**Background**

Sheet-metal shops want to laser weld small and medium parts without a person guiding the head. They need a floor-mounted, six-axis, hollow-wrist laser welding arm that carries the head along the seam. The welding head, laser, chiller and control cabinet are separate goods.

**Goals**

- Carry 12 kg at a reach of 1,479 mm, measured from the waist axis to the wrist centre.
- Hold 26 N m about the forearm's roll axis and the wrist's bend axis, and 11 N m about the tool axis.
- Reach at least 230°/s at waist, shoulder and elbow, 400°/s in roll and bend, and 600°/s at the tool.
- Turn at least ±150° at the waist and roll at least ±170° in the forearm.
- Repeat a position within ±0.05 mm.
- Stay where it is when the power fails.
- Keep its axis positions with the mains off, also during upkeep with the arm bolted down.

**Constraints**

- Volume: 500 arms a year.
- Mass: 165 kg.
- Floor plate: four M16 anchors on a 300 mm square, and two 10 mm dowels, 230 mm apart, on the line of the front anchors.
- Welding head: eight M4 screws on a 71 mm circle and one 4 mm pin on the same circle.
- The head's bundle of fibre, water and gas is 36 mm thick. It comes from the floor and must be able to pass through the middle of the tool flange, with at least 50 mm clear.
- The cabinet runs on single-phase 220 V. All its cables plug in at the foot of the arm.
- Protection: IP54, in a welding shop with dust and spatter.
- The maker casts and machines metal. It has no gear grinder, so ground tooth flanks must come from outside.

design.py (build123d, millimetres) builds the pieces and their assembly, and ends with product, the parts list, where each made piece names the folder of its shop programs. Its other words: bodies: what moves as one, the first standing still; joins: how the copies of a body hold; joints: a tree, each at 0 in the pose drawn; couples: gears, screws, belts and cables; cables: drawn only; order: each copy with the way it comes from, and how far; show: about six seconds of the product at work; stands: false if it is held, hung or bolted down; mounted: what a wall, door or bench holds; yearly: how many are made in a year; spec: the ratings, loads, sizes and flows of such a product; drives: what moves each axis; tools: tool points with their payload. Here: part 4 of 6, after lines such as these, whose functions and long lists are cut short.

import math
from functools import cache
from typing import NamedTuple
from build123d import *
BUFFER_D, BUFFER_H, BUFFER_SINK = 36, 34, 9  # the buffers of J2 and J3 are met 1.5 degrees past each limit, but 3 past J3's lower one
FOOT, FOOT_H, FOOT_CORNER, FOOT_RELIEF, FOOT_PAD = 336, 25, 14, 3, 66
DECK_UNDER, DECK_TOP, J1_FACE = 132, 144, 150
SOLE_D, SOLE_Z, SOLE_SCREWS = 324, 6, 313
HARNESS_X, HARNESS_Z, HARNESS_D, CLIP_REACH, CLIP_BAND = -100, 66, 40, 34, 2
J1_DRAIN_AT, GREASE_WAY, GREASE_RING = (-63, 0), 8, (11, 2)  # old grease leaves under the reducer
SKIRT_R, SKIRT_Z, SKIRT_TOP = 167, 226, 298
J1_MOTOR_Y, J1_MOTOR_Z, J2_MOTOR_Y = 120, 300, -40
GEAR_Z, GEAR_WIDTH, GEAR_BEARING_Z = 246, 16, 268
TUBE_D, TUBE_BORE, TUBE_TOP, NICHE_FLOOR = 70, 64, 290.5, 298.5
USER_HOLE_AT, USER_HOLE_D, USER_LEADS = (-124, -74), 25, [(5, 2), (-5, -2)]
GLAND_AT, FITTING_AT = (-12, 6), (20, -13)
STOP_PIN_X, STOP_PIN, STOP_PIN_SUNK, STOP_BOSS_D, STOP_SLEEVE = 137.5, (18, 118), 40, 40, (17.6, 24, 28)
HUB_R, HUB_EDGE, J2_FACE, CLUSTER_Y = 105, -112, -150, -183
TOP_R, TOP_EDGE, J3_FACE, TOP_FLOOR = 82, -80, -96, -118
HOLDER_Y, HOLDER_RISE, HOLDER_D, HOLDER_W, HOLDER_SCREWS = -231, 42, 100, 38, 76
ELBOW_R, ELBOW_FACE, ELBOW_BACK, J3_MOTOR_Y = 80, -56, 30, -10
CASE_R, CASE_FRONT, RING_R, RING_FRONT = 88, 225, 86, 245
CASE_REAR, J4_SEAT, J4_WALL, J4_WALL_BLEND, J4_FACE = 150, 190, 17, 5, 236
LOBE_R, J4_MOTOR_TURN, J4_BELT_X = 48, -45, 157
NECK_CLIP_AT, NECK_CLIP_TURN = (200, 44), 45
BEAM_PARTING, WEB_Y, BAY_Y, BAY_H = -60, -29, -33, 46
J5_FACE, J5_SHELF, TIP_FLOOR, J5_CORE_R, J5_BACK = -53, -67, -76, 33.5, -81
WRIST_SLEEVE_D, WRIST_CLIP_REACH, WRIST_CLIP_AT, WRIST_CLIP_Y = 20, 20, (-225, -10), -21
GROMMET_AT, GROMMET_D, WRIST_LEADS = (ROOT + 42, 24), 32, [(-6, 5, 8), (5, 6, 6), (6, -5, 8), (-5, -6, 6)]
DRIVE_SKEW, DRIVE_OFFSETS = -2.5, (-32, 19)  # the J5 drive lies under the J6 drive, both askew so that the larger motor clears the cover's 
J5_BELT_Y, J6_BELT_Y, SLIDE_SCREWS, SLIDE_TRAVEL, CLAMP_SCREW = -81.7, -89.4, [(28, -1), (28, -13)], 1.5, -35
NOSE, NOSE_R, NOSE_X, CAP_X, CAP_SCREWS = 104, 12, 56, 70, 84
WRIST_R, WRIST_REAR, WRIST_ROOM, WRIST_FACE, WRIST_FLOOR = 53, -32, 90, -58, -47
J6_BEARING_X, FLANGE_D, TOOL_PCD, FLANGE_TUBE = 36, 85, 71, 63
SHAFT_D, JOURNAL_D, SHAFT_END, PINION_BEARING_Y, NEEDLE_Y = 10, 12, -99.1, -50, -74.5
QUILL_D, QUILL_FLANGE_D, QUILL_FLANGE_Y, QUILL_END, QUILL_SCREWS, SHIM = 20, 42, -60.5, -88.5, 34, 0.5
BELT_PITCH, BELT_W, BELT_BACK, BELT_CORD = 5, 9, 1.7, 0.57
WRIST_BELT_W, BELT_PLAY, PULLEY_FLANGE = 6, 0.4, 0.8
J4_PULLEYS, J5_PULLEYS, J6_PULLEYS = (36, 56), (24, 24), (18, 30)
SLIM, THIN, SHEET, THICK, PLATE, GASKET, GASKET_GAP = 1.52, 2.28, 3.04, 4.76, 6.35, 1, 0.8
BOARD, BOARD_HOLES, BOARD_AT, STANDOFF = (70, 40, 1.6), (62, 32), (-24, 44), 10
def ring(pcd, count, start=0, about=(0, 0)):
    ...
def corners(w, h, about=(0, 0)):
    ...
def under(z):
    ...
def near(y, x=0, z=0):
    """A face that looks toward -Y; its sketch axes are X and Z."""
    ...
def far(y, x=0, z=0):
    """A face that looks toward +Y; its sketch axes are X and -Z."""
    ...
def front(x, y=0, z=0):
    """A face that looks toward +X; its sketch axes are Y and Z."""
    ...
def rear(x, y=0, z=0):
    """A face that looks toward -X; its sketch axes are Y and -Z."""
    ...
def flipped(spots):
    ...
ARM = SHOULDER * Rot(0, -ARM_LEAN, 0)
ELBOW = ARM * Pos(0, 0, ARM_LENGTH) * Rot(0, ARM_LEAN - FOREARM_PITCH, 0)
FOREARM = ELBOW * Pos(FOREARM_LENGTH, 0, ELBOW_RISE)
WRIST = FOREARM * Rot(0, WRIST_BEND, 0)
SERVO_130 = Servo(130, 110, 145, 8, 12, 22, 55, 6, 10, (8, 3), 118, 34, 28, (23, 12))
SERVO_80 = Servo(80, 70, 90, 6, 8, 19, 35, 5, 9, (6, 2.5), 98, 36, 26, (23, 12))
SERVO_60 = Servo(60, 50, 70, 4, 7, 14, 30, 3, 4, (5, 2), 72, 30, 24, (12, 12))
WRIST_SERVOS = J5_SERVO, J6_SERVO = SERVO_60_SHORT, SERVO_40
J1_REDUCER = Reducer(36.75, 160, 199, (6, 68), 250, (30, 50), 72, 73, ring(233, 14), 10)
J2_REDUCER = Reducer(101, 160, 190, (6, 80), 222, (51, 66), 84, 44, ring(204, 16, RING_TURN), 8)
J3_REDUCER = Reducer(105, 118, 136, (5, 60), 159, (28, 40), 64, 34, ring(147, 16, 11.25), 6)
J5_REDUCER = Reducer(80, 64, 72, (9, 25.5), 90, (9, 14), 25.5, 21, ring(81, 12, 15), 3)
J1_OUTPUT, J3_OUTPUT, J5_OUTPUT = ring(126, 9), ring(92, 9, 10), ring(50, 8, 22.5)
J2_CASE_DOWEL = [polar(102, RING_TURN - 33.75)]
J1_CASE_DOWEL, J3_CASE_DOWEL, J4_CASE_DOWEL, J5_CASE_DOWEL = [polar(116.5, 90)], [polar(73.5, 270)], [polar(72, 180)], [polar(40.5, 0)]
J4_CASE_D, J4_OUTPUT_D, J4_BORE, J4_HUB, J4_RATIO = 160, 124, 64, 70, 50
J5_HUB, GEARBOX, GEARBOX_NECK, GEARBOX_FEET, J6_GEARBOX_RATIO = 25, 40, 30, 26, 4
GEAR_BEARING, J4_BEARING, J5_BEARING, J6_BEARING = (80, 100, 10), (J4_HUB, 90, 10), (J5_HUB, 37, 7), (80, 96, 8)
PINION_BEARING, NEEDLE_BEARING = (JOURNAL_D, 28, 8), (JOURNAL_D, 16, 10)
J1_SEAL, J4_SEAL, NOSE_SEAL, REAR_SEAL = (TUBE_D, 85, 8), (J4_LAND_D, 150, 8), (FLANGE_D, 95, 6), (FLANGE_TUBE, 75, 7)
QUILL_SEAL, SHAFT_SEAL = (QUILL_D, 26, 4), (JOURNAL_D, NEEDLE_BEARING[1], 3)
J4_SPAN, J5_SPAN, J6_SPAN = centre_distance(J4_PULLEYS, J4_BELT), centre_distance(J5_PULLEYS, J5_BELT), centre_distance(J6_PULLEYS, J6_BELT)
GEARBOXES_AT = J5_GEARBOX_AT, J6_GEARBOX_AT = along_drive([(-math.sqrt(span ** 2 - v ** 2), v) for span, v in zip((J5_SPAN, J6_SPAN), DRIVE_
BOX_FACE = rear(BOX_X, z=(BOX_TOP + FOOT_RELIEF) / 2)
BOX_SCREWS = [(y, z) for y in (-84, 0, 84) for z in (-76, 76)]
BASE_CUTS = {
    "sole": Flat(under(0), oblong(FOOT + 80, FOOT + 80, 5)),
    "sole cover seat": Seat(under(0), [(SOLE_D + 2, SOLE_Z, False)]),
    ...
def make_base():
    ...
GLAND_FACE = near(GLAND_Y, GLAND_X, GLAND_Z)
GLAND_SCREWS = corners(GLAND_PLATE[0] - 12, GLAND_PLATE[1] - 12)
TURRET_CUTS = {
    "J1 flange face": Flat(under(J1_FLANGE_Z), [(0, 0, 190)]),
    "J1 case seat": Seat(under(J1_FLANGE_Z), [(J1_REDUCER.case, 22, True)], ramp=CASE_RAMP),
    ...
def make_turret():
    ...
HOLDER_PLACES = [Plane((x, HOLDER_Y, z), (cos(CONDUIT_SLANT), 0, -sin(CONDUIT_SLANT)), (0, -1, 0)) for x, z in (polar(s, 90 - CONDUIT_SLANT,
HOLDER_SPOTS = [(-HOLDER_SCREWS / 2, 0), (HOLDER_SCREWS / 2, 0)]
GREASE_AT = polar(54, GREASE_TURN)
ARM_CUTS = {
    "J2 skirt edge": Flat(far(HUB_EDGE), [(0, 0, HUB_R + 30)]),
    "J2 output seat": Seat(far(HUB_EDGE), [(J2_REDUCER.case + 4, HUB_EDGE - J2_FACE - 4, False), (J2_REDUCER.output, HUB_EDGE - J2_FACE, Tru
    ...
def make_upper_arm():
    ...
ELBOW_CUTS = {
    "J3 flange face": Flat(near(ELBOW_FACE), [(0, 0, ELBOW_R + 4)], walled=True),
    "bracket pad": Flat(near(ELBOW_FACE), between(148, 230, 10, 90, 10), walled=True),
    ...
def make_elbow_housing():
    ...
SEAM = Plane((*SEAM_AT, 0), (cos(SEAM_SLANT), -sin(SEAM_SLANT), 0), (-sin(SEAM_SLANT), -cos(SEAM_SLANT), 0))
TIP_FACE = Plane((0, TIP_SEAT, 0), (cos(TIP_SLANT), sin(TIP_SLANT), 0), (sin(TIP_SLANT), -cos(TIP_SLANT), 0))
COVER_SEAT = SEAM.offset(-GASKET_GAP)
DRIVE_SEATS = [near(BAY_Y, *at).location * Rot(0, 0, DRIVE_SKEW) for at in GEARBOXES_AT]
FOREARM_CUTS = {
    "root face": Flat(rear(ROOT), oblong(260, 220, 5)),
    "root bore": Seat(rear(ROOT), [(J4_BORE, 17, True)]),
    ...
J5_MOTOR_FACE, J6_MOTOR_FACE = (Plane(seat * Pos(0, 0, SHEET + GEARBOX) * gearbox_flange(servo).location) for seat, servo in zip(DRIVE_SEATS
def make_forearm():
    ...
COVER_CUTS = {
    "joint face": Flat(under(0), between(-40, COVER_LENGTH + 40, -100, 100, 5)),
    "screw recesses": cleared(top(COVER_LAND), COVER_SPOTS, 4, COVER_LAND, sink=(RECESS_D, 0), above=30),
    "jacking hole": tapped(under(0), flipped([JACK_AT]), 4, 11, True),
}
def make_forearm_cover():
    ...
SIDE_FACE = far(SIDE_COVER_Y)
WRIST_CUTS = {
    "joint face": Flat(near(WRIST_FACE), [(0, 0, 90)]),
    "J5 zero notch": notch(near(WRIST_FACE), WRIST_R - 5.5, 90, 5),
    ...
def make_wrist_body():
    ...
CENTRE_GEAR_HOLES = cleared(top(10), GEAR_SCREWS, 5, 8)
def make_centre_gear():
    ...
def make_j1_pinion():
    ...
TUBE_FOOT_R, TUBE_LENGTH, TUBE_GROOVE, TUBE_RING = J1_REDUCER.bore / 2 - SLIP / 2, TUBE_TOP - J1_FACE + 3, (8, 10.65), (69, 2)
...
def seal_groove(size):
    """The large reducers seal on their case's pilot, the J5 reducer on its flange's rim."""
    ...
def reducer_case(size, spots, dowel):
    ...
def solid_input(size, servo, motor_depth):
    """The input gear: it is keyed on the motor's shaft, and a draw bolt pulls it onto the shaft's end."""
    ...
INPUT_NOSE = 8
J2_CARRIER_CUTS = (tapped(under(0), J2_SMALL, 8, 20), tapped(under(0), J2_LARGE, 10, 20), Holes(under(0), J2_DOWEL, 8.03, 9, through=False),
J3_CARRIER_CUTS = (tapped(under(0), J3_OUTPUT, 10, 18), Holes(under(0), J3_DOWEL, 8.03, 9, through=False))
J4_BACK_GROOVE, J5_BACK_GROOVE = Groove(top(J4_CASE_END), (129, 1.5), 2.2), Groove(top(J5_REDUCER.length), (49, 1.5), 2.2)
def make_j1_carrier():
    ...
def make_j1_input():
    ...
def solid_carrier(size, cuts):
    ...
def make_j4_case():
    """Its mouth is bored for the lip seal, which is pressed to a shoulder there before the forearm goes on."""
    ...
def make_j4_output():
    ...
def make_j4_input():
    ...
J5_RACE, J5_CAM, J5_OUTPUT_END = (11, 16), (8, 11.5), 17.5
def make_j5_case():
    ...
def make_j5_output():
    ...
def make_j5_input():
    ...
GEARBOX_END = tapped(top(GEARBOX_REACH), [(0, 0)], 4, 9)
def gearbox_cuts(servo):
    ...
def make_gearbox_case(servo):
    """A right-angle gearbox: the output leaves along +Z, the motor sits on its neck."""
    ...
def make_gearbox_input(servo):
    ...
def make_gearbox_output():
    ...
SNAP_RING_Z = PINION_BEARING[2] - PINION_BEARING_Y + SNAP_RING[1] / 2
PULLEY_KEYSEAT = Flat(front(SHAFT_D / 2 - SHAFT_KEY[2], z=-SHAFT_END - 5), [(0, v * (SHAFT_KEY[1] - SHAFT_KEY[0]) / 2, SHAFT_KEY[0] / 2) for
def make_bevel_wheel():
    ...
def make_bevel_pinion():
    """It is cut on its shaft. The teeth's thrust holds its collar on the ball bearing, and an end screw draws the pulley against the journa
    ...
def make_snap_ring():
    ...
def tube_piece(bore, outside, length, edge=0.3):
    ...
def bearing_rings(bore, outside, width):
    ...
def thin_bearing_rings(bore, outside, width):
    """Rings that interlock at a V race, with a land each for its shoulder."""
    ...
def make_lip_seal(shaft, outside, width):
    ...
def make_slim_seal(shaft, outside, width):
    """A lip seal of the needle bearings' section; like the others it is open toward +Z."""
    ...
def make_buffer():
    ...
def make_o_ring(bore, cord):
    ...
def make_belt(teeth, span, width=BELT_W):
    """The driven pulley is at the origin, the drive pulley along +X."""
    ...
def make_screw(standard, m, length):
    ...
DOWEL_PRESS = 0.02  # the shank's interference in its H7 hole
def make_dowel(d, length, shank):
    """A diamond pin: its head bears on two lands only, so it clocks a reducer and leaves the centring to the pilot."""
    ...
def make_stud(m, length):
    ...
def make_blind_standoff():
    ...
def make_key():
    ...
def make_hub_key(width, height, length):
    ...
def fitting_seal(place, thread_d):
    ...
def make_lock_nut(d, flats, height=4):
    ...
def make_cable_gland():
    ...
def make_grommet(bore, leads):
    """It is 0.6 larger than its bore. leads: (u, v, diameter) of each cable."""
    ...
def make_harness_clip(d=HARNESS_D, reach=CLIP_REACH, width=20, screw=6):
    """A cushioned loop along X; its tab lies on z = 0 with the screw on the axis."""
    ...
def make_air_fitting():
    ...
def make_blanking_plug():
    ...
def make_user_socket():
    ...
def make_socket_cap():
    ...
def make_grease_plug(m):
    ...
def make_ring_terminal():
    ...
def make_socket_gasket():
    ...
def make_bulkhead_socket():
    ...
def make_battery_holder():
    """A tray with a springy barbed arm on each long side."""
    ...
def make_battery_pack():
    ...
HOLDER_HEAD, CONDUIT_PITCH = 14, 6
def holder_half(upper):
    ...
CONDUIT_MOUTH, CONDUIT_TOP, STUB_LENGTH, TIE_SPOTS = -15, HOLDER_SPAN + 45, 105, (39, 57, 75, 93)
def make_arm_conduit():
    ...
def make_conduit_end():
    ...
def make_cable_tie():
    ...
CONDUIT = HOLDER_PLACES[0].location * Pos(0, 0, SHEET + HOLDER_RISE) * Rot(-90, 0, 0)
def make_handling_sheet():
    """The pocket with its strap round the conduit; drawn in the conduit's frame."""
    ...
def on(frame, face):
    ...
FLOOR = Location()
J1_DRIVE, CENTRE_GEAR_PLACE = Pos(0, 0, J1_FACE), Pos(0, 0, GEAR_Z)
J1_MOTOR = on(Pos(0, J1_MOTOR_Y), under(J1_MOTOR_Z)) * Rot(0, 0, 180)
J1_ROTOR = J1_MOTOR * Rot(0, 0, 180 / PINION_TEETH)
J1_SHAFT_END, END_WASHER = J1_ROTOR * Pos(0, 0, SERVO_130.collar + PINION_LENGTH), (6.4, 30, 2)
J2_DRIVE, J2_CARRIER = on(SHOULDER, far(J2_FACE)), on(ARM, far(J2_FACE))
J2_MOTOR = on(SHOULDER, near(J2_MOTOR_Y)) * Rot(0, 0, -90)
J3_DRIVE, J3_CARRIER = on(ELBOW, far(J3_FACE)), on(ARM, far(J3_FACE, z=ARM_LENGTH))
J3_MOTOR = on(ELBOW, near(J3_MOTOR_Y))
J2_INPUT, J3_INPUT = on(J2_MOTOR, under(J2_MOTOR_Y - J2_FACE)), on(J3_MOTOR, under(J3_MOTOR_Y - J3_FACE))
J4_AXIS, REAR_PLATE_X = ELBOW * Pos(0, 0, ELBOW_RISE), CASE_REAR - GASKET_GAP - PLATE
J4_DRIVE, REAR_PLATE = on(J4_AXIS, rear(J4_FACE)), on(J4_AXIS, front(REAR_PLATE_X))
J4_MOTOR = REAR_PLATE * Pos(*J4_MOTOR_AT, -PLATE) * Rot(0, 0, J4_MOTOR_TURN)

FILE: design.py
BELT_COVER, BELT_EDGE = REAR_PLATE * Pos(0, 0, -GASKET_GAP - PLATE), BELT_PLAY / 2 + PULLEY_FLANGE
J4_TUBE_PLACE, ROOT_FLANGE_PLACE = on(J4_AXIS, front(J4_TUBE_X)), on(J4_AXIS, front(J4_FACE))
J4_PULLEY_PLACE = on(J4_AXIS, rear(J4_BELT_X + BELT_W + BELT_EDGE))
J4_DRIVE_PULLEY_PLACE = J4_MOTOR * Pos(0, 0, J4_BELT_X - BELT_EDGE - (REAR_PLATE_X - PLATE))
J5_DRIVE, J5_CARRIER = on(FOREARM, near(J5_FACE)), on(WRIST, near(J5_FACE))
GROMMET_PLACE = on(FOREARM, near(BAY_Y - 0.5, *GROMMET_AT))
WRIST_CLIP_PLACE, DRIVER_PLUG_PLACE = (FOREARM * FOREARM_CUTS[name].places()[0] for name in ("clip screw hole", "driver hole"))
NECK_CLIP_PLACE = ELBOW * ELBOW_CUTS["clip screw hole"].places()[0] * Rot(0, 0, NECK_CLIP_TURN)

MOTOR_PLATES = [FOREARM * seat for seat in DRIVE_SEATS]
GEARBOXES = [plate * Pos(0, 0, SHEET + GEARBOX) for plate in MOTOR_PLATES]
MOTOR_CLAMP_PLACE = FOREARM * FOREARM_CUTS["clamp screw hole"].places(SHEET + GEARBOX)[0] * Rot(0, 0, DRIVE_SKEW)
WRIST_MOTORS = [on(FOREARM, face) * Rot(0, 0, turn) for face, turn in ((J5_MOTOR_FACE, 90), (J6_MOTOR_FACE, 180))]
DRIVE_PULLEYS = [plate * Pos(0, 0, BAY_Y - y - BELT_EDGE) for plate, y in zip(MOTOR_PLATES, (J5_BELT_Y, J6_BELT_Y))]
WRIST_BELTS = [on(FOREARM, near(y)) * Rot(0, 0, math.degrees(math.atan2(z, x))) for (x, z), y in zip(GEARBOXES_AT, (J5_BELT_Y, J6_BELT_Y))]
J5_PULLEY_PLACE, J6_PULLEY_PLACE = on(FOREARM, far(J5_BELT_Y - WRIST_BELT_W - BELT_EDGE)), on(WRIST, far(J6_BELT_Y - WRIST_BELT_W - BELT_EDGE))
J6_SHAFT_PLACE, J6_AXIS, CAP_PLACE = on(WRIST, near(0)), on(WRIST, front(0)), on(WRIST, front(CAP_SEAT))
QUILL_PLACE, SHAFT_WASHER, M4_WASHER = on(WRIST, near(PINION_BEARING_Y)), (4.3, 12, 1), (4.3, 9, 0.8)
SHAFT_WASHER_PLACE, FLANGE_DISC_PLACE = on(J6_PULLEY_PLACE, under(-J6_PULLEY.hub)), DRIVE_PULLEYS[1] * Pos(0, 0, PULLEY_FLANGE + J6_DRIVE_PULLEY.width)
J4_KEY, J5_KEY = (J4_PULLEY.key[0], 4, 10), (J5_PULLEY.key[0], 2, 6)
BUFFER_PLACES = [ARM * at for joint in ("J2", "J3") for at in ARM_CUTS[f"{joint} buffer holes"].places()]
STOP_PIN_PLACE = Pos(STOP_PIN_X, 0, SKIRT_Z + STOP_PIN_SUNK - 1 - STOP_PIN[1])
MOTORS = [(J1_MOTOR, SERVO_130), (J2_MOTOR, SERVO_130), (J3_MOTOR, SERVO_80), (J4_MOTOR, SERVO_60), *zip(WRIST_MOTORS, WRIST_SERVOS)]
PLUGS = [[(on(at, face), d) for face, d in servo_sockets(size)] for at, size in MOTORS]

# ================================================================ where the plates and the dress pack sit
BOX_PLATE_PLACE, GLAND_PLACE = BOX_FACE.offset(GASKET_GAP).location, GLAND_FACE.location
BOX_OUTSIDE, BOX_INSIDE = BOX_PLATE_PLACE * Pos(0, 0, THICK), on(BOX_PLATE_PLACE, under(0))
SOCKET_PLACES = [BOX_OUTSIDE * Pos(*at, GASKET_GAP) for at in SOCKET_SPOTS]
BOARD_PLACE, BATTERY_PLACE = BOX_INSIDE * Pos(*flipped([BOARD_AT])[0], STANDOFF - THICK), BOX_INSIDE * Pos(*flipped([BATTERY_AT])[0])
EARTH_PLACE, (CLIP_PLACE, BOND_PLACE) = BASE_CUTS["earth stud"].places()[0], BASE_CUTS["post holes"].places()
SOLE_PLACE = under(SOLE_Z - GASKET_GAP).location
TURRET_CLIP_PLACE = TURRET_CUTS["clip screw hole"].places()[0] * Rot(0, 0, 180)
PLATE_BOND_PLACE = BOX_INSIDE * Pos(*flipped([PLATE_STUD_AT])[0]) * Rot(0, 0, 180)
GREASE_FITTINGS = [BASE_CUTS["drain fitting hole"].places()[0], BOX_OUTSIDE * Pos(*DRAIN_PORT_AT)]
# The harness in section. Each lead's diameter, and its place in the bundles that it runs in: through the base, along the arm, through J4
STRANDS = {
    "J1 power": (13, (-1, 13)), "J1 encoder": (6, (3, 2)), "J2 power": (13, (11, 7.5)), "J2 encoder": (6, (-16, 5)),
    "J3 power": (11, (13.5, -4.5), (6.5, -5)), "J3 encoder": (6, (0.5, -4), (11, 3)), "J4 power": (8, (-4.5, 3), (0, 10)), "J4 encoder": (6, (-11.5, 1), (7.5, 8.5)),
    "J5 power": (8, (-14.5, -5.5), (-1.5, -10), (4.5, 0)), "J5 encoder": (6, (-11.5, -12), (-4, 4), (0, 5.5)),
    "J6 power": (8, (-11.5, 10.5), (-10, 0), (-4.5, 0)), "J6 encoder": (6, (2, -16.5), (-8.5, -7), (0, -5.5)),
    "elbow user": (7, (-6.5, -4.5), (-3, -2.5)), "gland user": (8, (-5, -15)), "air": (8, (5, -10)),
}
WAIST_SPREAD = 1.35  # the leads part to pass the waist grommet
WAIST_LEADS = [(u * WAIST_SPREAD, v * WAIST_SPREAD, d) for d, (u, v), *_ in STRANDS.values()]
USER_GROMMET_PLACE = Pos(*USER_HOLE_AT, SKIRT_TOP + 1)
CABLE_GLAND = GLAND_PLACE * Pos(*GLAND_AT, SHEET)
AIR_FITTINGS = [BOX_OUTSIDE * Pos(*AIR_PORT_AT), GLAND_PLACE * Pos(*FITTING_AT, SHEET)]
HOLDER_BRACKET_AT, HARNESS_BRACKET_AT = on(ELBOW, HOLDER_BRACKET_PLACE), on(ELBOW, HARNESS_BRACKET_PLACE)
USER_SOCKETS = [BOX_OUTSIDE * Pos(*USER_SOCKET_AT), on(HARNESS_BRACKET_AT, far(0, z=HARNESS_BRACKET.leg_holes[0][1]))]
SOCKET_CAP, USER_PLUG = (at * Pos(0, 0, 3) for at in USER_SOCKETS)
HOLDERS = [*(on(ARM, place) * Pos(0, 0, SHEET + HOLDER_RISE) for place in HOLDER_PLACES), on(HOLDER_BRACKET_AT, far(HOLDER_RISE, z=HOLDER_REACH)) * Rot(0, 0, 90)]
ARM_CONDUIT, CONDUIT_END = ARM * CONDUIT, HOLDERS[2] * Rot(-90, 0, 0)
SHELF_AT = HOLDER_BRACKET_AT * Pos(0, -SHELF_DROP, SHEET)


def behind(place, thickness=SHEET):
    """The far side of the sheet that a fitting stands on."""
    return on(place, under(-thickness))


# ================================================================ screws: all are set with medium thread locker, which also seals the holes that go through
class Screws(NamedTuple):
    standard: str
    m: int
    length: int
    body: str
    places: list
    finish: str = "blackened steel"


def heads(frame, pattern, lift=0):
    return [frame * at for at in pattern.places(lift)]


def cap_screws(m, length, body, places, *finish):
    return Screws("ISO4762", m, length, body, places, *finish)


def motor_screws(motor, size, length, body):
    return cap_screws(size.screw, length, body, [on(motor, under(-size.flange)) * Pos(*at) for at in ring(size.pcd, 4, 45)])


def set_screw(place, pulley, body, length=4):
    """Its tip bears on the shaft."""
    sunk = pulley.bore / 2 + length - Vector(pulley.set_screw.face.origin.X, pulley.set_screw.face.origin.Y).length
    return Screws("ISO4026", 3, length, body, heads(place, pulley.set_screw, sunk))


def end_screw(seat, washer, body):
    return Screws("ISO7380", 4, 8, body, [seat * Pos(0, 0, washer)])


def pattern(place, spots, lift):
    return [place * Pos(u, v, lift) for u, v in spots]


SOCKET_SEATS = [at for socket in SOCKET_PLACES for at in pattern(socket, corners(*SOCKET_SCREWS), 4)]
PAINT, BRIGHT = "#c3c9cf paint", "zinc steel"
J2_CASE_SPOTS = flipped(J2_REDUCER.spots)
SCREWS = {
    "Earth screw": Screws("ISO7380", 6, 12, "base", heads(FLOOR, BASE_CUTS["earth stud"], 1), BRIGHT),
    "Bonding screw": Screws("ISO7380", 6, 12, "base", [BOND_PLACE * Pos(0, 0, 1)], BRIGHT),
    "Harness clip screw": cap_screws(6, 12, "base", [CLIP_PLACE * Pos(0, 0, CLIP_BAND)], BRIGHT),
    "Sole cover screw": Screws("ISO7380", 4, 10, "base", pattern(SOLE_PLACE, SOLE_SPOTS, THIN), BRIGHT),
    "Zero block screw": cap_screws(3, 12, "base", heads(FLOOR, BASE_CUTS["zero screw holes"], PLATE), BRIGHT),
    "Connector plate screw": cap_screws(5, 14, "base", pattern(BOX_OUTSIDE, BOX_SCREWS, 0), BRIGHT),
    "Socket screw": cap_screws(4, 10, "base", [at * Pos(0, 0, M4_WASHER[2]) for at in SOCKET_SEATS], BRIGHT),
    "Board screw": cap_screws(3, 6, "base", pattern(BOARD_PLACE, corners(*BOARD_HOLES), BOARD[2]), BRIGHT),
    "J1 carrier screw": cap_screws(12, 35, "base", heads(FLOOR, BASE_CUTS["carrier screw holes"])),
    "J1 case screw": cap_screws(10, 35, "turret", heads(J1_DRIVE, case_holes(J1_REDUCER, J1_REDUCER.spots))),
    "Centre gear screw": cap_screws(5, 16, "J1 input", heads(CENTRE_GEAR_PLACE, CENTRE_GEAR_HOLES)),
    "Pinion screw": cap_screws(6, 16, "J1 rotor", [J1_SHAFT_END * Pos(0, 0, END_WASHER[2])]),
    "J1 motor screw": motor_screws(J1_MOTOR, SERVO_130, 25, "turret"),
    "Turret clip screw": cap_screws(6, 12, "turret", [TURRET_CLIP_PLACE * Pos(0, 0, CLIP_BAND)], BRIGHT),
    "Gland plate screw": cap_screws(4, 10, "turret", pattern(GLAND_PLACE, GLAND_SCREWS, SHEET), BRIGHT),
    "J2 case screw": cap_screws(8, 30, "turret", heads(J2_DRIVE, case_holes(J2_REDUCER, J2_CASE_SPOTS)), PAINT),
    "J2 motor screw": motor_screws(J2_MOTOR, SERVO_130, 25, "turret"),
    "J2 draw bolt": cap_screws(6, 60, "J2 rotor", [on(J2_INPUT, under(INPUT_NOSE))]),
    "Buffer screw": cap_screws(8, 40, "upper arm", [at * Pos(0, 0, BUFFER_H - BUFFER_SINK) for at in BUFFER_PLACES]),
    "M8 cluster screw": cap_screws(8, 50, "upper arm", heads(ARM, ARM_CUTS["M8 cluster holes"]), PAINT),
    "M10 cluster screw": cap_screws(10, 50, "upper arm", heads(ARM, ARM_CUTS["M10 cluster holes"]), PAINT),
    "J3 carrier screw": cap_screws(10, 35, "upper arm", heads(ARM, ARM_CUTS["J3 screw holes"]), PAINT),
    "Arm holder screw": cap_screws(6, 70, "upper arm", [at for holder in HOLDERS[:2] for at in pattern(holder, HOLDER_SPOTS, HOLDER_HEAD)]),
    "J3 case screw": cap_screws(6, 25, "elbow", heads(J3_DRIVE, case_holes(J3_REDUCER, J3_REDUCER.spots)), PAINT),
    "J3 motor screw": motor_screws(J3_MOTOR, SERVO_80, 18, "elbow"),
    "J3 draw bolt": cap_screws(6, 55, "J3 rotor", [on(J3_INPUT, under(INPUT_NOSE))]),
    "Lifting point screw": cap_screws(10, 16, "elbow", heads(ELBOW, ELBOW_CUTS["lug hole"]), PAINT),
    "Upper lug screw": cap_screws(10, 12, "elbow", heads(ELBOW, ELBOW_CUTS["upper lug hole"]), PAINT),
    "Holder bracket screw": cap_screws(5, 14, "elbow", heads(ELBOW, ELBOW_CUTS["bracket screw holes"], 2 * SHEET), BRIGHT),
    "Elbow holder screw": cap_screws(6, 65, "elbow", pattern(HOLDERS[2], HOLDER_SPOTS, HOLDER_HEAD)),
    "Harness bracket screw": cap_screws(5, 10, "elbow", heads(ELBOW, ELBOW_CUTS["harness screw holes"], SHEET), BRIGHT),
    "Neck clip screw": cap_screws(5, 10, "elbow", [NECK_CLIP_PLACE * Pos(0, 0, CLIP_BAND)], BRIGHT),
    "J4 case screw": cap_screws(5, 30, "elbow", heads(ELBOW, ELBOW_CUTS["J4 case screw holes"])),
    "Rear plate screw": cap_screws(4, 14, "elbow", heads(ELBOW, ELBOW_CUTS["rear screw holes"], GASKET_GAP + PLATE), BRIGHT),
    "Belt cover screw": cap_screws(4, 14, "elbow", pattern(on(BELT_COVER, under(0)), flipped(BELT_COVER_SCREWS), 0), BRIGHT),
    "J4 tube screw": cap_screws(4, 10, "elbow", heads(J4_TUBE_PLACE, J4_TUBE_HOLES), BRIGHT),
    "J4 motor screw": motor_screws(J4_MOTOR, SERVO_60, 12, "elbow"),
    "J4 slide screw": cap_screws(4, 12, "elbow", pattern(on(J4_MOTOR, under(0)), J4_SLOTS, 0)),
    "J4 drive set screw": set_screw(J4_DRIVE_PULLEY_PLACE, J4_DRIVE_PULLEY, "J4 rotor"),
    "J4 set screw": set_screw(J4_PULLEY_PLACE, J4_PULLEY, "J4 input"),
    "Root screw": cap_screws(5, 25, "forearm", heads(ROOT_FLANGE_PLACE, ROOT_FLANGE_CUTS["root screw holes"])),
    "J4 output screw": cap_screws(8, 35, "forearm", heads(ROOT_FLANGE_PLACE, ROOT_FLANGE_CUTS["output screw holes"])),
    "Wrist clip screw": cap_screws(5, 8, "forearm", [WRIST_CLIP_PLACE * Pos(0, 0, CLIP_BAND)], BRIGHT),
    "J5 case screw": cap_screws(3, 12, "forearm", heads(J5_DRIVE, case_holes(J5_REDUCER, J5_REDUCER.spots))),
    "J5 housing screw": Screws("ISO10642", 3, 8, "forearm", pattern(J5_DRIVE, J5_HOUSING_SCREWS, J5_BEARINGS_END)),
    "J5 motor screw": motor_screws(WRIST_MOTORS[0], J5_SERVO, 14, "forearm"),
    "J6 motor screw": motor_screws(WRIST_MOTORS[1], J6_SERVO, 12, "forearm"),
    "J5 gearbox screw": Screws("ISO10642", 3, 8, "forearm", pattern(on(MOTOR_PLATES[0], under(0)), GEARBOX_SPOTS, 0)),
    "J6 gearbox screw": Screws("ISO10642", 3, 8, "forearm", pattern(on(MOTOR_PLATES[1], under(0)), GEARBOX_SPOTS, 0)),
    "Wrist slide screw": cap_screws(4, 10, "forearm", heads(FOREARM, FOREARM_CUTS["slide screw holes"], SHEET)),
    "Motor clamp screw": cap_screws(4, 60, "forearm", [MOTOR_CLAMP_PLACE * Pos(0, 0, PLATE + M4_WASHER[2])]),
    "J5 drive set screw": set_screw(DRIVE_PULLEYS[0], WRIST_DRIVE_PULLEY, "J5 gearbox"),
    "J6 drive end screw": end_screw(FLANGE_DISC_PLACE, SLIM, "J6 gearbox"),
    "J5 set screw": set_screw(J5_PULLEY_PLACE, J5_PULLEY, "J5 input", 3),
    "Forearm cover screw": cap_screws(4, 12, "forearm", heads(on(FOREARM, SEAM), COVER_CUTS["screw recesses"]), BRIGHT),
    "Tip cover screw": Screws("ISO7380", 3, 8, "forearm", heads(FOREARM, FOREARM_CUTS["tip screw holes"], GASKET_GAP + THIN), "stainless steel"),
    "J5 output screw": cap_screws(4, 14, "wrist", pattern(on(WRIST, far(WRIST_FLOOR)), J5_OUTPUT, 0)),
    "Quill screw": cap_screws(3, 10, "wrist", pattern(on(WRIST, far(WRIST_FLOOR)), ring(QUILL_SCREWS, 6), 0)),
    "Nose cap screw": cap_screws(4, 20, "wrist", heads(CAP_PLACE, CAP_CUTS["screw holes"]), BRIGHT),
    "Side cover screw": Screws("ISO7380", 3, 8, "wrist", heads(WRIST, WRIST_CUTS["side screw holes"], GASKET_GAP + THIN), "stainless steel"),
    "Shaft end screw": end_screw(SHAFT_WASHER_PLACE, SHAFT_WASHER[2], "J6 shaft"),
    "Bevel wheel screw": cap_screws(4, 25, "flange", heads(J6_AXIS, TOOL_FLANGE_CUTS["gear screw holes"])),
}


def screws(name):
    return [at * make_screw(*SCREWS[name][:3]) for at in SCREWS[name].places]


def case_ring(size):
    return math.floor(size.case - 4.8), 3


def pilot_ring(size):
    return round(size.pilot - 3.2), 2


def clocking(hole, sunk):
    """A dowel's place: its lands look along the circle that its hole lies on."""
    (u, v), = hole.spots
    return hole.places(-sunk)[0] * Rot(0, 0, math.degrees(math.atan2(v, u)))


J4_RING, J5_RING, PILOT_GROOVE = (J4_CASE_D - 5, 3), (J5_REDUCER.flange - 3, 1.5), Pos(0, 0, 2.65)
J2_GROOVE, J3_GROOVE, J5_GROOVE = ARM_CUTS["J2 seal groove"], ARM_CUTS["J3 seal groove"], WRIST_CUTS["J5 seal groove"]
DOWEL, DOWEL_SUNK, CASE_DOWEL, J4_DOWELS, WRIST_DOWEL = (8, 18, 9), 9.5, (6, 18, 9), ((5, 40, 8), (5, 20, 7)), (3, 10, 5)  # diameter, length and shank
PINION_SHIM, WHEEL_SHIM = (JOURNAL_D + 0.1, 16, SHIM), (J6_BEARING[0], 85, SHIM)  # picked in steps of 0.02 to set the lapped pair's mounting distances
J4_SHIM, J5_SHIM = (J4_HUB + 0.1, 75, SHIM), (J5_HUB + 0.1, 28, SHIM)

if __name__ == "__main__":
    gear_bearing, j6_bearing = thin_bearing_rings(*GEAR_BEARING), thin_bearing_rings(*J6_BEARING)
    pinion_bearing, j4_bearing, j5_bearing = bearing_rings(*PINION_BEARING), thin_bearing_rings(*J4_BEARING), bearing_rings(*J5_BEARING)
    dowel, grease_plug, earth_terminal = make_dowel(*DOWEL), make_grease_plug(10), make_ring_terminal()
    holder_plate, holder_foot, holder_cap = make_holder_plate(), holder_half(False), holder_half(True)
    motor_plate, case_dowel, wrist_dowel = make_wrist_motor_plate(), make_dowel(*CASE_DOWEL), make_dowel(*WRIST_DOWEL)
    socket, user_socket, air_fitting = make_bulkhead_socket(), make_user_socket(), make_air_fitting()
    socket_nut, fitting_nut, standoff = make_lock_nut(20, 24), make_lock_nut(12, 17), make_blind_standoff()
    anchor = make_screw("ISO4762", 16, FOOT_H - BASE_CUTS["anchor holes"].sink[1])
    m6_nut, m6_plug, buffer = make_lock_nut(6, 10, 5.2), make_screw("ISO4026", 6, 8), make_buffer()
    cable_tie, pilot_o_ring = make_cable_tie(), make_o_ring(*pilot_ring(SERVO_130))
    assembly = Compound(children=[
        FLOOR * make_base(),  # Base-1
        *[at * anchor for at in BASE_CUTS["anchor holes"].places()],  # Anchor screw
        Pos(0, 0, J1_FACE - 3) * make_j1_cable_tube(),  # J1 cable tube-1
        Pos(0, 0, J1_FACE - 3 + sum(TUBE_GROOVE) / 2) * make_o_ring(*TUBE_RING),  # Tube O-ring-1
        *[at * make_harness_clip() for at in (CLIP_PLACE, TURRET_CLIP_PLACE)],  # Harness clip
        under(SOLE_Z).location * make_sole_gasket(),  # Sole gasket-1
        SOLE_PLACE * make_sole_cover(),  # Sole cover-1
        clocking(BASE_CUTS["carrier dowel hole"], DOWEL_SUNK) * dowel,  # Dowel-1
        ARM * clocking(ARM_CUTS["J2 dowel hole"], DOWEL_SUNK) * dowel,  # Dowel-2
        ARM * clocking(ARM_CUTS["J3 dowel hole"], DOWEL_SUNK) * dowel,  # Dowel-3
        clocking(TURRET_CUTS["J1 case dowel hole"], DOWEL_SUNK) * case_dowel,  # Case dowel-1
        clocking(TURRET_CUTS["J2 case dowel hole"], DOWEL_SUNK) * case_dowel,  # Case dowel-2
        ELBOW * clocking(ELBOW_CUTS["J3 case dowel hole"], DOWEL_SUNK) * case_dowel,  # Case dowel-3
        FOREARM * clocking(FOREARM_CUTS["root dowel hole"], 8) * make_dowel(*J4_DOWELS[0]),  # J4 output dowel-1
        ELBOW * clocking(ELBOW_CUTS["J4 case dowel hole"], 7.5) * make_dowel(*J4_DOWELS[1]),  # J4 case dowel-1
        FOREARM * clocking(FOREARM_CUTS["J5 case dowel hole"], 5.5) * wrist_dowel,  # Wrist dowel-1
        WRIST * clocking(WRIST_CUTS["J5 dowel hole"], 5) * wrist_dowel,  # Wrist dowel-2
        BASE_CUTS["zero flat"].face.location * make_zero_block(),  # Zero block-1
        *[at * earth_terminal for at in (EARTH_PLACE, BOND_PLACE, PLATE_BOND_PLACE)],  # Earth terminal
        PLATE_BOND_PLACE * Pos(0, 0, -THICK) * make_stud(6, 12),  # Bonding stud-1
        PLATE_BOND_PLACE * Pos(0, 0, 1) * m6_nut,  # Bonding nut-1
        BOX_FACE.location * make_box_gasket(),  # Box gasket-1
        BOX_PLATE_PLACE * make_connector_plate(),  # Connector plate-1
        *[at * make_socket_gasket() for at in pattern(BOX_OUTSIDE, SOCKET_SPOTS, 0)],  # Socket gasket
        SOCKET_PLACES[0] * socket,  # Power socket-1
        SOCKET_PLACES[1] * socket,  # Encoder socket-1
        *[at * tube_piece(*M4_WASHER, 0.1) for at in SOCKET_SEATS],  # Sealing washer
        *[at * user_socket for at in USER_SOCKETS],  # User socket
        *[fitting_seal(at, 20) for at in USER_SOCKETS],  # Socket O-ring
        *[behind(at, sheet) * socket_nut for at, sheet in zip(USER_SOCKETS, (THICK, SHEET))],  # Socket nut
        SOCKET_CAP * make_socket_cap(),  # Socket cap-1
        *[at * air_fitting for at in AIR_FITTINGS],  # Air fitting
        *[at * air_fitting for at in GREASE_FITTINGS],  # Grease fitting
        *[fitting_seal(at, 12) for at in AIR_FITTINGS + GREASE_FITTINGS],  # Fitting O-ring
        *[behind(at, sheet) * fitting_nut for at, sheet in zip((*AIR_FITTINGS, GREASE_FITTINGS[1]), (THICK, SHEET, THICK))],  # Fitting nut
        GREASE_FITTINGS[1] * make_blanking_plug(),  # Blanking plug-1
        *[at * standoff for at in pattern(BOARD_PLACE, corners(*BOARD_HOLES), -STANDOFF)],  # Standoff
        BOARD_PLACE * make_battery_board(),  # Battery board-1

        *[at * make_stud(3, 10) for at in pattern(BOX_INSIDE, flipped(BATTERY_SPOTS), -THICK)],  # Battery stud
        *[at * make_lock_nut(3, 5.5, 2.4) for at in pattern(BOX_INSIDE, flipped(BATTERY_SPOTS), 2)],  # Battery nut
        BATTERY_PLACE * make_battery_holder(),  # Battery holder-1
        BATTERY_PLACE * make_battery_pack(),  # Battery pack-1
        J1_DRIVE * make_j1_carrier(),  # J1 carrier-1
        J1_DRIVE * reducer_case(J1_REDUCER, J1_REDUCER.spots, J1_CASE_DOWEL),  # J1 case-1
        J1_DRIVE * make_j1_input(),  # J1 input-1
        J1_DRIVE * Pos(0, 0, seal_groove(J1_REDUCER)) * make_o_ring(*case_ring(J1_REDUCER)),  # J1 O-ring-1
        CENTRE_GEAR_PLACE * make_centre_gear(),  # Centre gear-1
        Pos(0, 0, GEAR_BEARING_Z) * gear_bearing[0],  # Gear bearing inner ring-1
        Pos(0, 0, GEAR_BEARING_Z) * gear_bearing[1],  # Gear bearing outer ring-1
        under(GEAR_BEARING_Z + 12 + J1_SEAL[2]).location * make_lip_seal(*J1_SEAL),  # J1 seal-1
        FLOOR * make_turret(),  # Turret-1
        STOP_PIN_PLACE * make_stop_pin(),  # Stop pin-1
        STOP_PIN_PLACE * Pos(0, 0, 6) * tube_piece(*STOP_SLEEVE, 1),  # Stop sleeve-1
        J1_ROTOR * Pos(0, 0, SERVO_130.collar) * make_j1_pinion(),  # J1 pinion-1
        J1_SHAFT_END * tube_piece(*END_WASHER),  # Pinion washer-1
        *[at * make_servo_stator(SERVO_130) for at in (J1_MOTOR, J2_MOTOR)],  # Large stator
        *[at * make_servo_rotor(SERVO_130) for at in (J1_ROTOR, J2_MOTOR)],  # Large rotor
        *[at * make_servo_brake(SERVO_130) for at in (J1_MOTOR, J2_MOTOR)],  # Large brake
        *[at * make_servo_encoder(SERVO_130) for at in (J1_MOTOR, J2_MOTOR)],  # Large encoder
        *[at * PILOT_GROOVE * pilot_o_ring for at in (J1_MOTOR, J2_MOTOR)],  # Large motor O-ring
        GLAND_PLACE * make_gland_plate(),  # Gland plate-1
        CABLE_GLAND * make_cable_gland(),  # Cable gland-1
        fitting_seal(CABLE_GLAND, 25),  # Gland O-ring-1
        behind(CABLE_GLAND) * make_lock_nut(25, 30),  # Gland nut-1
        Pos(0, 0, NICHE_FLOOR) * make_grommet(TUBE_D + 2, WAIST_LEADS),  # Waist grommet-1
        USER_GROMMET_PLACE * make_grommet(USER_HOLE_D, [(*at, 8) for at in USER_LEADS]),  # User grommet-1
        TURRET_CUTS["J1 grease hole"].places()[0] * grease_plug,  # Grease plug-1
        ARM * ARM_CUTS["J2 grease hole"].places()[0] * grease_plug,  # Grease plug-2
        ARM * ARM_CUTS["J3 grease hole"].places()[0] * grease_plug,  # Grease plug-3
        TURRET_CUTS["J1 vent hole"].places()[0] * grease_plug,  # Grease plug-4
        TURRET_CUTS["J2 vent hole"].places()[0] * grease_plug,  # Grease plug-5
        ELBOW * ELBOW_CUTS["J3 vent hole"].places()[0] * grease_plug,  # Grease plug-6
        J2_DRIVE * reducer_case(J2_REDUCER, J2_CASE_SPOTS, flipped(J2_CASE_DOWEL)),  # J2 case-1
        J2_CARRIER * solid_carrier(J2_REDUCER, J2_CARRIER_CUTS),  # J2 carrier-1
        J2_INPUT * solid_input(J2_REDUCER, SERVO_130, J2_MOTOR_Y - J2_FACE),  # J2 input-1
        J2_DRIVE * Pos(0, 0, seal_groove(J2_REDUCER)) * make_o_ring(*case_ring(J2_REDUCER)),  # J2 O-ring-1
        ARM * make_upper_arm(),  # Upper arm-1
        *[at * buffer for at in BUFFER_PLACES],  # Buffer
        ARM * J2_GROOVE.place() * make_o_ring(*J2_GROOVE.size),  # J2 output O-ring-1
        ARM * J3_GROOVE.place() * make_o_ring(*J3_GROOVE.size),  # J3 output O-ring-1
        on(ARM, near(J2_FACE - 0.75, *GREASE_AT)) * make_o_ring(*GREASE_RING),  # Grease way O-ring-1
        Pos(*J1_DRAIN_AT, J1_FACE - 0.75) * make_o_ring(*GREASE_RING),  # Grease way O-ring-2
        *[on(ARM, place) * holder_plate for place in HOLDER_PLACES],  # Holder plate
        *[at * holder_foot for at in HOLDERS],  # Holder foot
        *[at * holder_cap for at in HOLDERS],  # Holder cap
        ARM_CONDUIT * make_arm_conduit(),  # Arm conduit-1
        ARM_CONDUIT * make_handling_sheet(),  # Handling sheet-1
        J3_DRIVE * reducer_case(J3_REDUCER, J3_REDUCER.spots, flipped(J3_CASE_DOWEL)),  # J3 case-1
        J3_CARRIER * solid_carrier(J3_REDUCER, J3_CARRIER_CUTS),  # J3 carrier-1
        J3_INPUT * solid_input(J3_REDUCER, SERVO_80, J3_MOTOR_Y - J3_FACE),  # J3 input-1
        J3_DRIVE * Pos(0, 0, seal_groove(J3_REDUCER)) * make_o_ring(*case_ring(J3_REDUCER)),  # J3 O-ring-1
        ELBOW * make_elbow_housing(),  # Elbow housing-1
        J3_MOTOR * make_servo_stator(SERVO_80),  # J3 stator-1
        J3_MOTOR * make_servo_rotor(SERVO_80),  # J3 rotor-1
        J3_MOTOR * make_servo_brake(SERVO_80),  # J3 brake-1
        J3_MOTOR * make_servo_encoder(SERVO_80),  # J3 encoder-1
        J3_MOTOR * PILOT_GROOVE * make_o_ring(*pilot_ring(SERVO_80)),  # J3 motor O-ring-1
        HOLDER_BRACKET_AT * make_holder_bracket(),  # Holder bracket-1
        *[at * m6_nut for at in pattern(on(HOLDERS[2], under(-HOLDER_RISE - SHEET)), HOLDER_SPOTS, 0)],  # Holder nut
        SHELF_AT * make_cable_shelf(),  # Cable shelf-1
        CONDUIT_END * make_conduit_end(),  # Conduit end-1
        *[CONDUIT_END * Pos(0, 0, z) * Rot(0, 0, -90) * cable_tie for z in TIE_SPOTS],  # Cable tie
        HARNESS_BRACKET_AT * make_harness_bracket(),  # Harness bracket-1
        USER_PLUG * make_plug(20),  # User plug-1
        J4_DRIVE * make_j4_case(),  # J4 case-1
        J4_DRIVE * make_j4_output(),  # J4 output-1
        J4_DRIVE * make_j4_input(),  # J4 wave generator-1
        J4_DRIVE * Pos(0, 0, 16) * make_o_ring(*J4_RING),  # J4 O-ring-1
        on(J4_AXIS, rear(RING_FRONT)) * make_lip_seal(*J4_SEAL),  # J4 seal-1
        J4_DRIVE * J4_BACK_GROOVE.place() * make_o_ring(*J4_BACK_GROOVE.size),  # J4 housing O-ring-1
        J4_DRIVE * make_j4_bearing_housing(),  # J4 bearing housing-1
        *[J4_DRIVE * Pos(0, 0, z) * j4_bearing[0] for z in J4_BEARINGS_AT],  # J4 bearing inner ring
        *[J4_DRIVE * Pos(0, 0, z) * j4_bearing[1] for z in J4_BEARINGS_AT],  # J4 bearing outer ring
        J4_DRIVE * Pos(0, 0, J4_BEARINGS_END) * tube_piece(*J4_SHIM, 0.05),  # J4 shim-1
        J4_DRIVE * Pos(J4_HUB / 2 - 1.5, 0, J4_BEARINGS_END + SHIM + 0.5) * make_hub_key(*J4_KEY),  # J4 key-1
        J4_PULLEY_PLACE * make_j4_pulley(),  # J4 pulley-1
        J4_DRIVE_PULLEY_PLACE * make_j4_drive_pulley(),  # J4 drive pulley-1
        on(J4_AXIS, front(J4_BELT_X)) * Rot(0, 0, J4_MOTOR_TURN) * make_belt(J4_PULLEYS, J4_SPAN),  # J4 belt-1
        on(J4_AXIS, front(CASE_REAR - GASKET)) * make_j4_plate_gasket(),  # J4 plate gasket-1
        REAR_PLATE * make_j4_rear_plate(),  # J4 rear plate-1
        REAR_PLATE * Pos(0, 0, -GASKET) * make_j4_cover_gasket(),  # J4 cover gasket-1
        BELT_COVER * make_j4_belt_cover(),  # J4 belt cover-1
        BELT_COVER * Pos(0, 0, -GASKET) * make_j4_tube_gasket(),  # J4 tube gasket-1
        J4_TUBE_PLACE * make_j4_cable_tube(),  # J4 cable tube-1
        ROOT_FLANGE_PLACE * Pos(0, 0, J4_TUBE_GLAND[1] / 2) * make_o_ring(*J4_TUBE_RING),  # J4 tube O-ring-1
        J4_MOTOR * Pos(0, 0, SERVO_60.spigot) * make_j4_motor_gasket(),  # J4 motor gasket-1
        J4_MOTOR * make_j4_motor_plate(),  # J4 motor plate-1
        J4_MOTOR * make_servo_stator(SERVO_60),  # J4 stator-1
        J4_MOTOR * make_servo_rotor(SERVO_60),  # J4 rotor-1
        J4_MOTOR * make_servo_brake(SERVO_60),  # J4 brake-1
        J4_MOTOR * make_servo_encoder(SERVO_60),  # J4 encoder-1
        ROOT_FLANGE_PLACE * make_forearm_flange(),  # Forearm flange-1
        FOREARM * make_forearm(),  # Forearm-1
        on(FOREARM, COVER_SEAT) * make_cover_gasket(),  # Cover gasket-1
        on(FOREARM, SEAM) * make_forearm_cover(),  # Forearm cover-1
        FOREARM * FOREARM_CUTS["drain"].places()[0] * m6_plug,  # Drain plug-1
        *[WRIST * WRIST_CUTS[name].places()[0] * m6_plug for name in ("grease hole", "vent hole")],  # Wrist grease plug
        DRIVER_PLUG_PLACE * make_screw("ISO4026", 12, 10),  # Driver plug-1
        *[at * make_harness_clip(WRIST_SLEEVE_D, WRIST_CLIP_REACH, 15, 5) for at in (WRIST_CLIP_PLACE, NECK_CLIP_PLACE)],  # Wrist clip
        GROMMET_PLACE * make_grommet(GROMMET_D, WRIST_LEADS),  # Lead grommet-1
        *[at * motor_plate for at in MOTOR_PLATES],  # Wrist motor plate
        GEARBOXES[0] * make_gearbox_case(J5_SERVO),  # J5 gearbox case-1
        WRIST_MOTORS[0] * make_gearbox_input(J5_SERVO),  # J5 gearbox input-1
        GEARBOXES[0] * make_gearbox_output(),  # J5 gearbox output-1
        GEARBOXES[1] * make_gearbox_case(J6_SERVO),  # J6 gearbox case-1
        WRIST_MOTORS[1] * make_gearbox_input(J6_SERVO),  # J6 gearbox input-1
        GEARBOXES[1] * make_gearbox_output(),  # J6 gearbox output-1
        WRIST_MOTORS[0] * make_servo_stator(J5_SERVO),  # Wrist stator-1
        WRIST_MOTORS[0] * make_servo_rotor(J5_SERVO),  # Wrist rotor-1
        WRIST_MOTORS[0] * make_servo_brake(J5_SERVO),  # Wrist brake-1
        WRIST_MOTORS[0] * make_servo_encoder(J5_SERVO),  # Wrist encoder-1
        WRIST_MOTORS[1] * make_servo_stator(J6_SERVO),  # J6 stator-1
        WRIST_MOTORS[1] * make_servo_rotor(J6_SERVO),  # J6 rotor-1
        WRIST_MOTORS[1] * make_servo_brake(J6_SERVO),  # J6 brake-1
        WRIST_MOTORS[1] * make_servo_encoder(J6_SERVO),  # J6 encoder-1
        DRIVE_PULLEYS[0] * make_wrist_drive_pulley(),  # Wrist drive pulley-1
        DRIVE_PULLEYS[1] * make_j6_drive_pulley(),  # J6 drive pulley-1
        FLANGE_DISC_PLACE * make_j6_flange_disc(),  # J6 flange disc-1
        MOTOR_CLAMP_PLACE * make_motor_clamp(),  # Motor clamp-1
        MOTOR_CLAMP_PLACE * Pos(0, 0, PLATE) * tube_piece(*M4_WASHER, 0.1),  # Clamp washer-1
        WRIST_BELTS[0] * make_belt(J5_PULLEYS, J5_SPAN, WRIST_BELT_W),  # J5 belt-1
        WRIST_BELTS[1] * make_belt(J6_PULLEYS, J6_SPAN, WRIST_BELT_W),  # J6 belt-1
        J5_PULLEY_PLACE * make_j5_pulley(),  # J5 pulley-1
        J6_PULLEY_PLACE * make_j6_pulley(),  # J6 pulley-1
        J5_DRIVE * make_j5_case(),  # J5 case-1
        J5_CARRIER * make_j5_output(),  # J5 output-1
        J5_DRIVE * make_j5_input(),  # J5 wave generator-1
        J5_DRIVE * Pos(0, 0, seal_groove(J5_REDUCER)) * make_o_ring(*J5_RING),  # J5 O-ring-1
        J5_DRIVE * J5_BACK_GROOVE.place() * make_o_ring(*J5_BACK_GROOVE.size),  # J5 housing O-ring-1
        J5_DRIVE * make_j5_bearing_housing(),  # J5 bearing housing-1
        *[J5_DRIVE * Pos(0, 0, z) * j5_bearing[0] for z in J5_BEARINGS_AT],  # J5 bearing inner ring
        *[J5_DRIVE * Pos(0, 0, z) * j5_bearing[1] for z in J5_BEARINGS_AT],  # J5 bearing outer ring
        J5_DRIVE * Pos(0, 0, J5_BEARINGS_END) * tube_piece(*J5_SHIM, 0.05),  # J5 shim-1
        J5_DRIVE * Pos(J5_HUB / 2 - 1, 0, J5_BEARINGS_END + SHIM + 0.5) * make_hub_key(*J5_KEY),  # J5 key-1
        on(J5_DRIVE, under(J5_CAM[0] + QUILL_SEAL[2])) * make_slim_seal(*QUILL_SEAL),  # Quill seal-1
        WRIST * J5_GROOVE.place() * make_o_ring(*J5_GROOVE.size),  # J5 output O-ring-1
        on(FOREARM, TIP_FACE) * make_tip_gasket(),  # Tip gasket-1
        on(FOREARM, TIP_FACE.offset(GASKET_GAP)) * make_tip_cover(),  # Tip cover-1
        WRIST * make_wrist_body(),  # Wrist body-1
        on(J6_SHAFT_PLACE, PULLEY_KEYSEAT.face) * make_key(),  # Shaft key-1
        SHAFT_WASHER_PLACE * tube_piece(*SHAFT_WASHER, 0.1),  # Shaft washer-1
        J6_SHAFT_PLACE * Pos(0, 0, SNAP_RING_Z) * make_snap_ring(),  # Snap ring-1
        QUILL_PLACE * make_j6_quill(),  # J6 quill-1
        QUILL_PLACE * pinion_bearing[0],  # Pinion bearing inner ring-1
        QUILL_PLACE * pinion_bearing[1],  # Pinion bearing outer ring-1
        QUILL_PLACE * Pos(0, 0, NEEDLE_SEAT) * tube_piece(NEEDLE_BEARING[0] + 0.02, *NEEDLE_BEARING[1:]),  # Needle bearing-1
        on(QUILL_PLACE, under(QUILL_LENGTH)) * make_slim_seal(*SHAFT_SEAL),  # Shaft seal-1
        on(QUILL_PLACE, under(0)) * tube_piece(*PINION_SHIM, 0.05),  # Pinion shim-1
        J6_AXIS * Pos(0, 0, J6_BEARING_X - SHIM) * tube_piece(*WHEEL_SHIM, 0.05),  # Wheel shim-1
        J6_SHAFT_PLACE * make_bevel_pinion(),  # Bevel pinion-1
        J6_AXIS * make_bevel_wheel(),  # Bevel wheel-1
        J6_AXIS * Pos(0, 0, J6_BEARING_X) * j6_bearing[0],  # J6 bearing inner ring-1
        J6_AXIS * Pos(0, 0, J6_BEARING_X) * j6_bearing[1],  # J6 bearing outer ring-1
        J6_AXIS * make_tool_flange(),  # Tool flange-1
        J6_AXIS * Pos(0, 0, WRIST_REAR - REAR_SEAL[2]) * make_lip_seal(*REAR_SEAL),  # Rear seal-1
        on(WRIST, rear(CAP_X)) * make_lip_seal(*NOSE_SEAL),  # Nose seal-1
        on(WRIST, front(NOSE_X)) * make_nose_gasket(),  # Nose gasket-1
        CAP_PLACE * make_nose_cap(),  # Nose cap-1
        on(WRIST, SIDE_FACE) * make_side_gasket(),  # Side gasket-1

        on(WRIST, SIDE_FACE.offset(GASKET_GAP)) * make_side_cover(),  # Side cover-1
        *[at * make_plug(d) for (at, d), _ in PLUGS[:3]],  # Power plug
        *[at * make_plug(d) for (at, d), _ in PLUGS[3:4]],  # Small power plug
        *[at * make_plug(d) for _, (at, d) in PLUGS[:4]],  # Encoder plug
        *[at * make_latch_plug(kind) for (at, kind), _ in PLUGS[4:]],  # Latching plug
        *[at * make_latch_plug(kind) for _, (at, kind) in PLUGS[4:]],  # Latching encoder plug
        *screws("Earth screw"),  # Earth screw
        *screws("Bonding screw"),  # Bonding screw
        *screws("Harness clip screw"),  # Harness clip screw
        *screws("Sole cover screw"),  # Sole cover screw
        *screws("Zero block screw"),  # Zero block screw
        *screws("Connector plate screw"),  # Connector plate screw
        *screws("Socket screw"),  # Socket screw
        *screws("Board screw"),  # Board screw
        *screws("J1 carrier screw"),  # J1 carrier screw
        *screws("J1 case screw"),  # J1 case screw
        *screws("Centre gear screw"),  # Centre gear screw
        *screws("Pinion screw"),  # Pinion screw
        *screws("J1 motor screw"),  # J1 motor screw
        *screws("Turret clip screw"),  # Turret clip screw
        *screws("Gland plate screw"),  # Gland plate screw
        *screws("J2 case screw"),  # J2 case screw
        *screws("J2 motor screw"),  # J2 motor screw
        *screws("J2 draw bolt"),  # J2 draw bolt
        *screws("Buffer screw"),  # Buffer screw
        *screws("M8 cluster screw"),  # M8 cluster screw
        *screws("M10 cluster screw"),  # M10 cluster screw
        *screws("J3 carrier screw"),  # J3 carrier screw
        *screws("Arm holder screw"),  # Arm holder screw
        *screws("J3 case screw"),  # J3 case screw
        *screws("J3 motor screw"),  # J3 motor screw
        *screws("J3 draw bolt"),  # J3 draw bolt
        *screws("Lifting point screw"),  # Lifting point screw
        *screws("Upper lug screw"),  # Upper lug screw
        *screws("Holder bracket screw"),  # Holder bracket screw
        *screws("Elbow holder screw"),  # Elbow holder screw
        *screws("Harness bracket screw"),  # Harness bracket screw
        *screws("Neck clip screw"),  # Neck clip screw
        *screws("J4 case screw"),  # J4 case screw
        *screws("Rear plate screw"),  # Rear plate screw
        *screws("Belt cover screw"),  # Belt cover screw
        *screws("J4 tube screw"),  # J4 tube screw
        *screws("J4 motor screw"),  # J4 motor screw
        *screws("J4 slide screw"),  # J4 slide screw
        *screws("J4 drive set screw"),  # J4 drive set screw
        *screws("J4 set screw"),  # J4 set screw
        *screws("Root screw"),  # Root screw
        *screws("J4 output screw"),  # J4 output screw
        *screws("Wrist clip screw"),  # Wrist clip screw
        *screws("J5 case screw"),  # J5 case screw
        *screws("J5 housing screw"),  # J5 housing screw
        *screws("J5 motor screw"),  # J5 motor screw
        *screws("J6 motor screw"),  # J6 motor screw
        *screws("J5 gearbox screw"),  # J5 gearbox screw
        *screws("J6 gearbox screw"),  # J6 gearbox screw
        *screws("Wrist slide screw"),  # Wrist slide screw
        *screws("Motor clamp screw"),  # Motor clamp screw
        *screws("J5 drive set screw"),  # J5 drive set screw
        *screws("J6 drive end screw"),  # J6 drive end screw
        *screws("J5 set screw"),  # J5 set screw
        *screws("Forearm cover screw"),  # Forearm cover screw
        *screws("Tip cover screw"),  # Tip cover screw
        *screws("J5 output screw"),  # J5 output screw
        *screws("Quill screw"),  # Quill screw
        *screws("Nose cap screw"),  # Nose cap screw
        *screws("Side cover screw"),  # Side cover screw
        *screws("Shaft end screw"),  # Shaft end screw
        *screws("Bevel wheel screw"),  # Bevel wheel screw
    ])


# ================================================================ product
def made(material, finish, name):
    return name, {"folder": name.lower().replace(" ", "_"), "material": material, "finish": finish}


def bought(what, finish, material, grams, threads=(), **more):
    return {"bought": what, "finish": finish, "material": material, "grams": grams, **({"threads": list(threads)} if threads else {}), **more}


def tapped_holes(*cuts):
    return [t for cut in cuts if cut.kind == "tap" for t in cut.threads()]


def male(d, pitch, length):
    return [thread(d, pitch, (0, 0, 0), (0, 0, -length))]


def servo(name, size, rating, top_speed, grams):
    what = f"AC servo motor, {size.side} flange, 220 V {rating} at 3000 rpm, {top_speed} rpm at most, with oil seal, 24 V holding brake and absolute encoder"
    return {f"{name} stator": bought(what, "black paint", "steel", grams[0]),
            f"{name} rotor": bought(what, "steel", "steel", grams[1], shaft_end(size).threads() if size.side > 60 else ()),
            f"{name} brake": bought(what, "black paint", "steel", grams[2], socket_threads(size, True)),
            f"{name} encoder": bought(what, "black plastic", "aluminium", grams[3], socket_threads(size, False))}


def unit(what, parts, finish="steel"):
    return {name: bought(what, finish, "steel", grams, threads) for name, grams, threads in parts}


def gearbox(name, ratio, motor, grams):
    return unit(f"right-angle servo gearbox, size {GEARBOX}, {ratio}:1, backlash under 4 arcmin, input for a {motor.side} flange and {motor.shaft} shaft",
                [(f"{name} gearbox case", grams[0], tapped_holes(*gearbox_cuts(motor))), (f"{name} gearbox input", grams[1], ()), (f"{name} gearbox output", 70, GEARBOX_END.threads())])


def bearing(name, what, grams):
    return unit(what, [(f"{name} inner ring", grams * 0.45, ()), (f"{name} outer ring", grams * 0.55, ())])


def o_ring(size):
    return {"bought": "ORING {}x{}".format(*size), "material": "rubber NBR"}


def lip_seal(size, grams, rubber="rubber NBR"):
    return bought("rotary lip seal {} x {} x {}".format(*size), "black rubber", rubber, grams)


def belt(length, grams, width=BELT_W):
    return bought(f"toothed belt HTD {length}-5M-{width}, polyurethane with steel cords", "black rubber", "TPU", grams)


def dowel_pin(size):
    d, length, shank = size
    return bought(f"diamond dowel pin {d} g6 x {length}, hardened and ground, press-fit shank {d + DOWEL_PRESS:g} x {shank}", BRIGHT, "steel", round(0.0045 * d * d * length, 1))


def shim(size, grams):
    return bought("shim ring {:.0f} x {} x {}".format(*size), "steel", "steel", grams)


def flat_key(size, grams):
    return bought("flat parallel key {} x {} x {}".format(*size), "steel", "steel", grams)


def grommet(bore, leads, grams):
    return bought(f"split cable grommet, {bore}, for {len(leads)} cables", "black rubber", "rubber EPDM", grams)


def plug(what, d, grams):
    return bought(what, "nickel", "zinc", grams, [thread(d, 1, (0, 0, 1), (0, 0, 7), False)])


def lock_nut(d, pitch, grams):
    return bought(f"lock nut M{d} x {pitch}", "nickel", "brass", grams, [thread(d, pitch, (0, 0, 0), (0, 0, 4), False)])


A356, AL6061, AL5052, MILD, GEAR_STEEL, NBR = "aluminium A356", "aluminium 6061-T6", "aluminium 5052-H32", "mild steel S235", "case-hardening steel 16MnCr5", "rubber NBR"
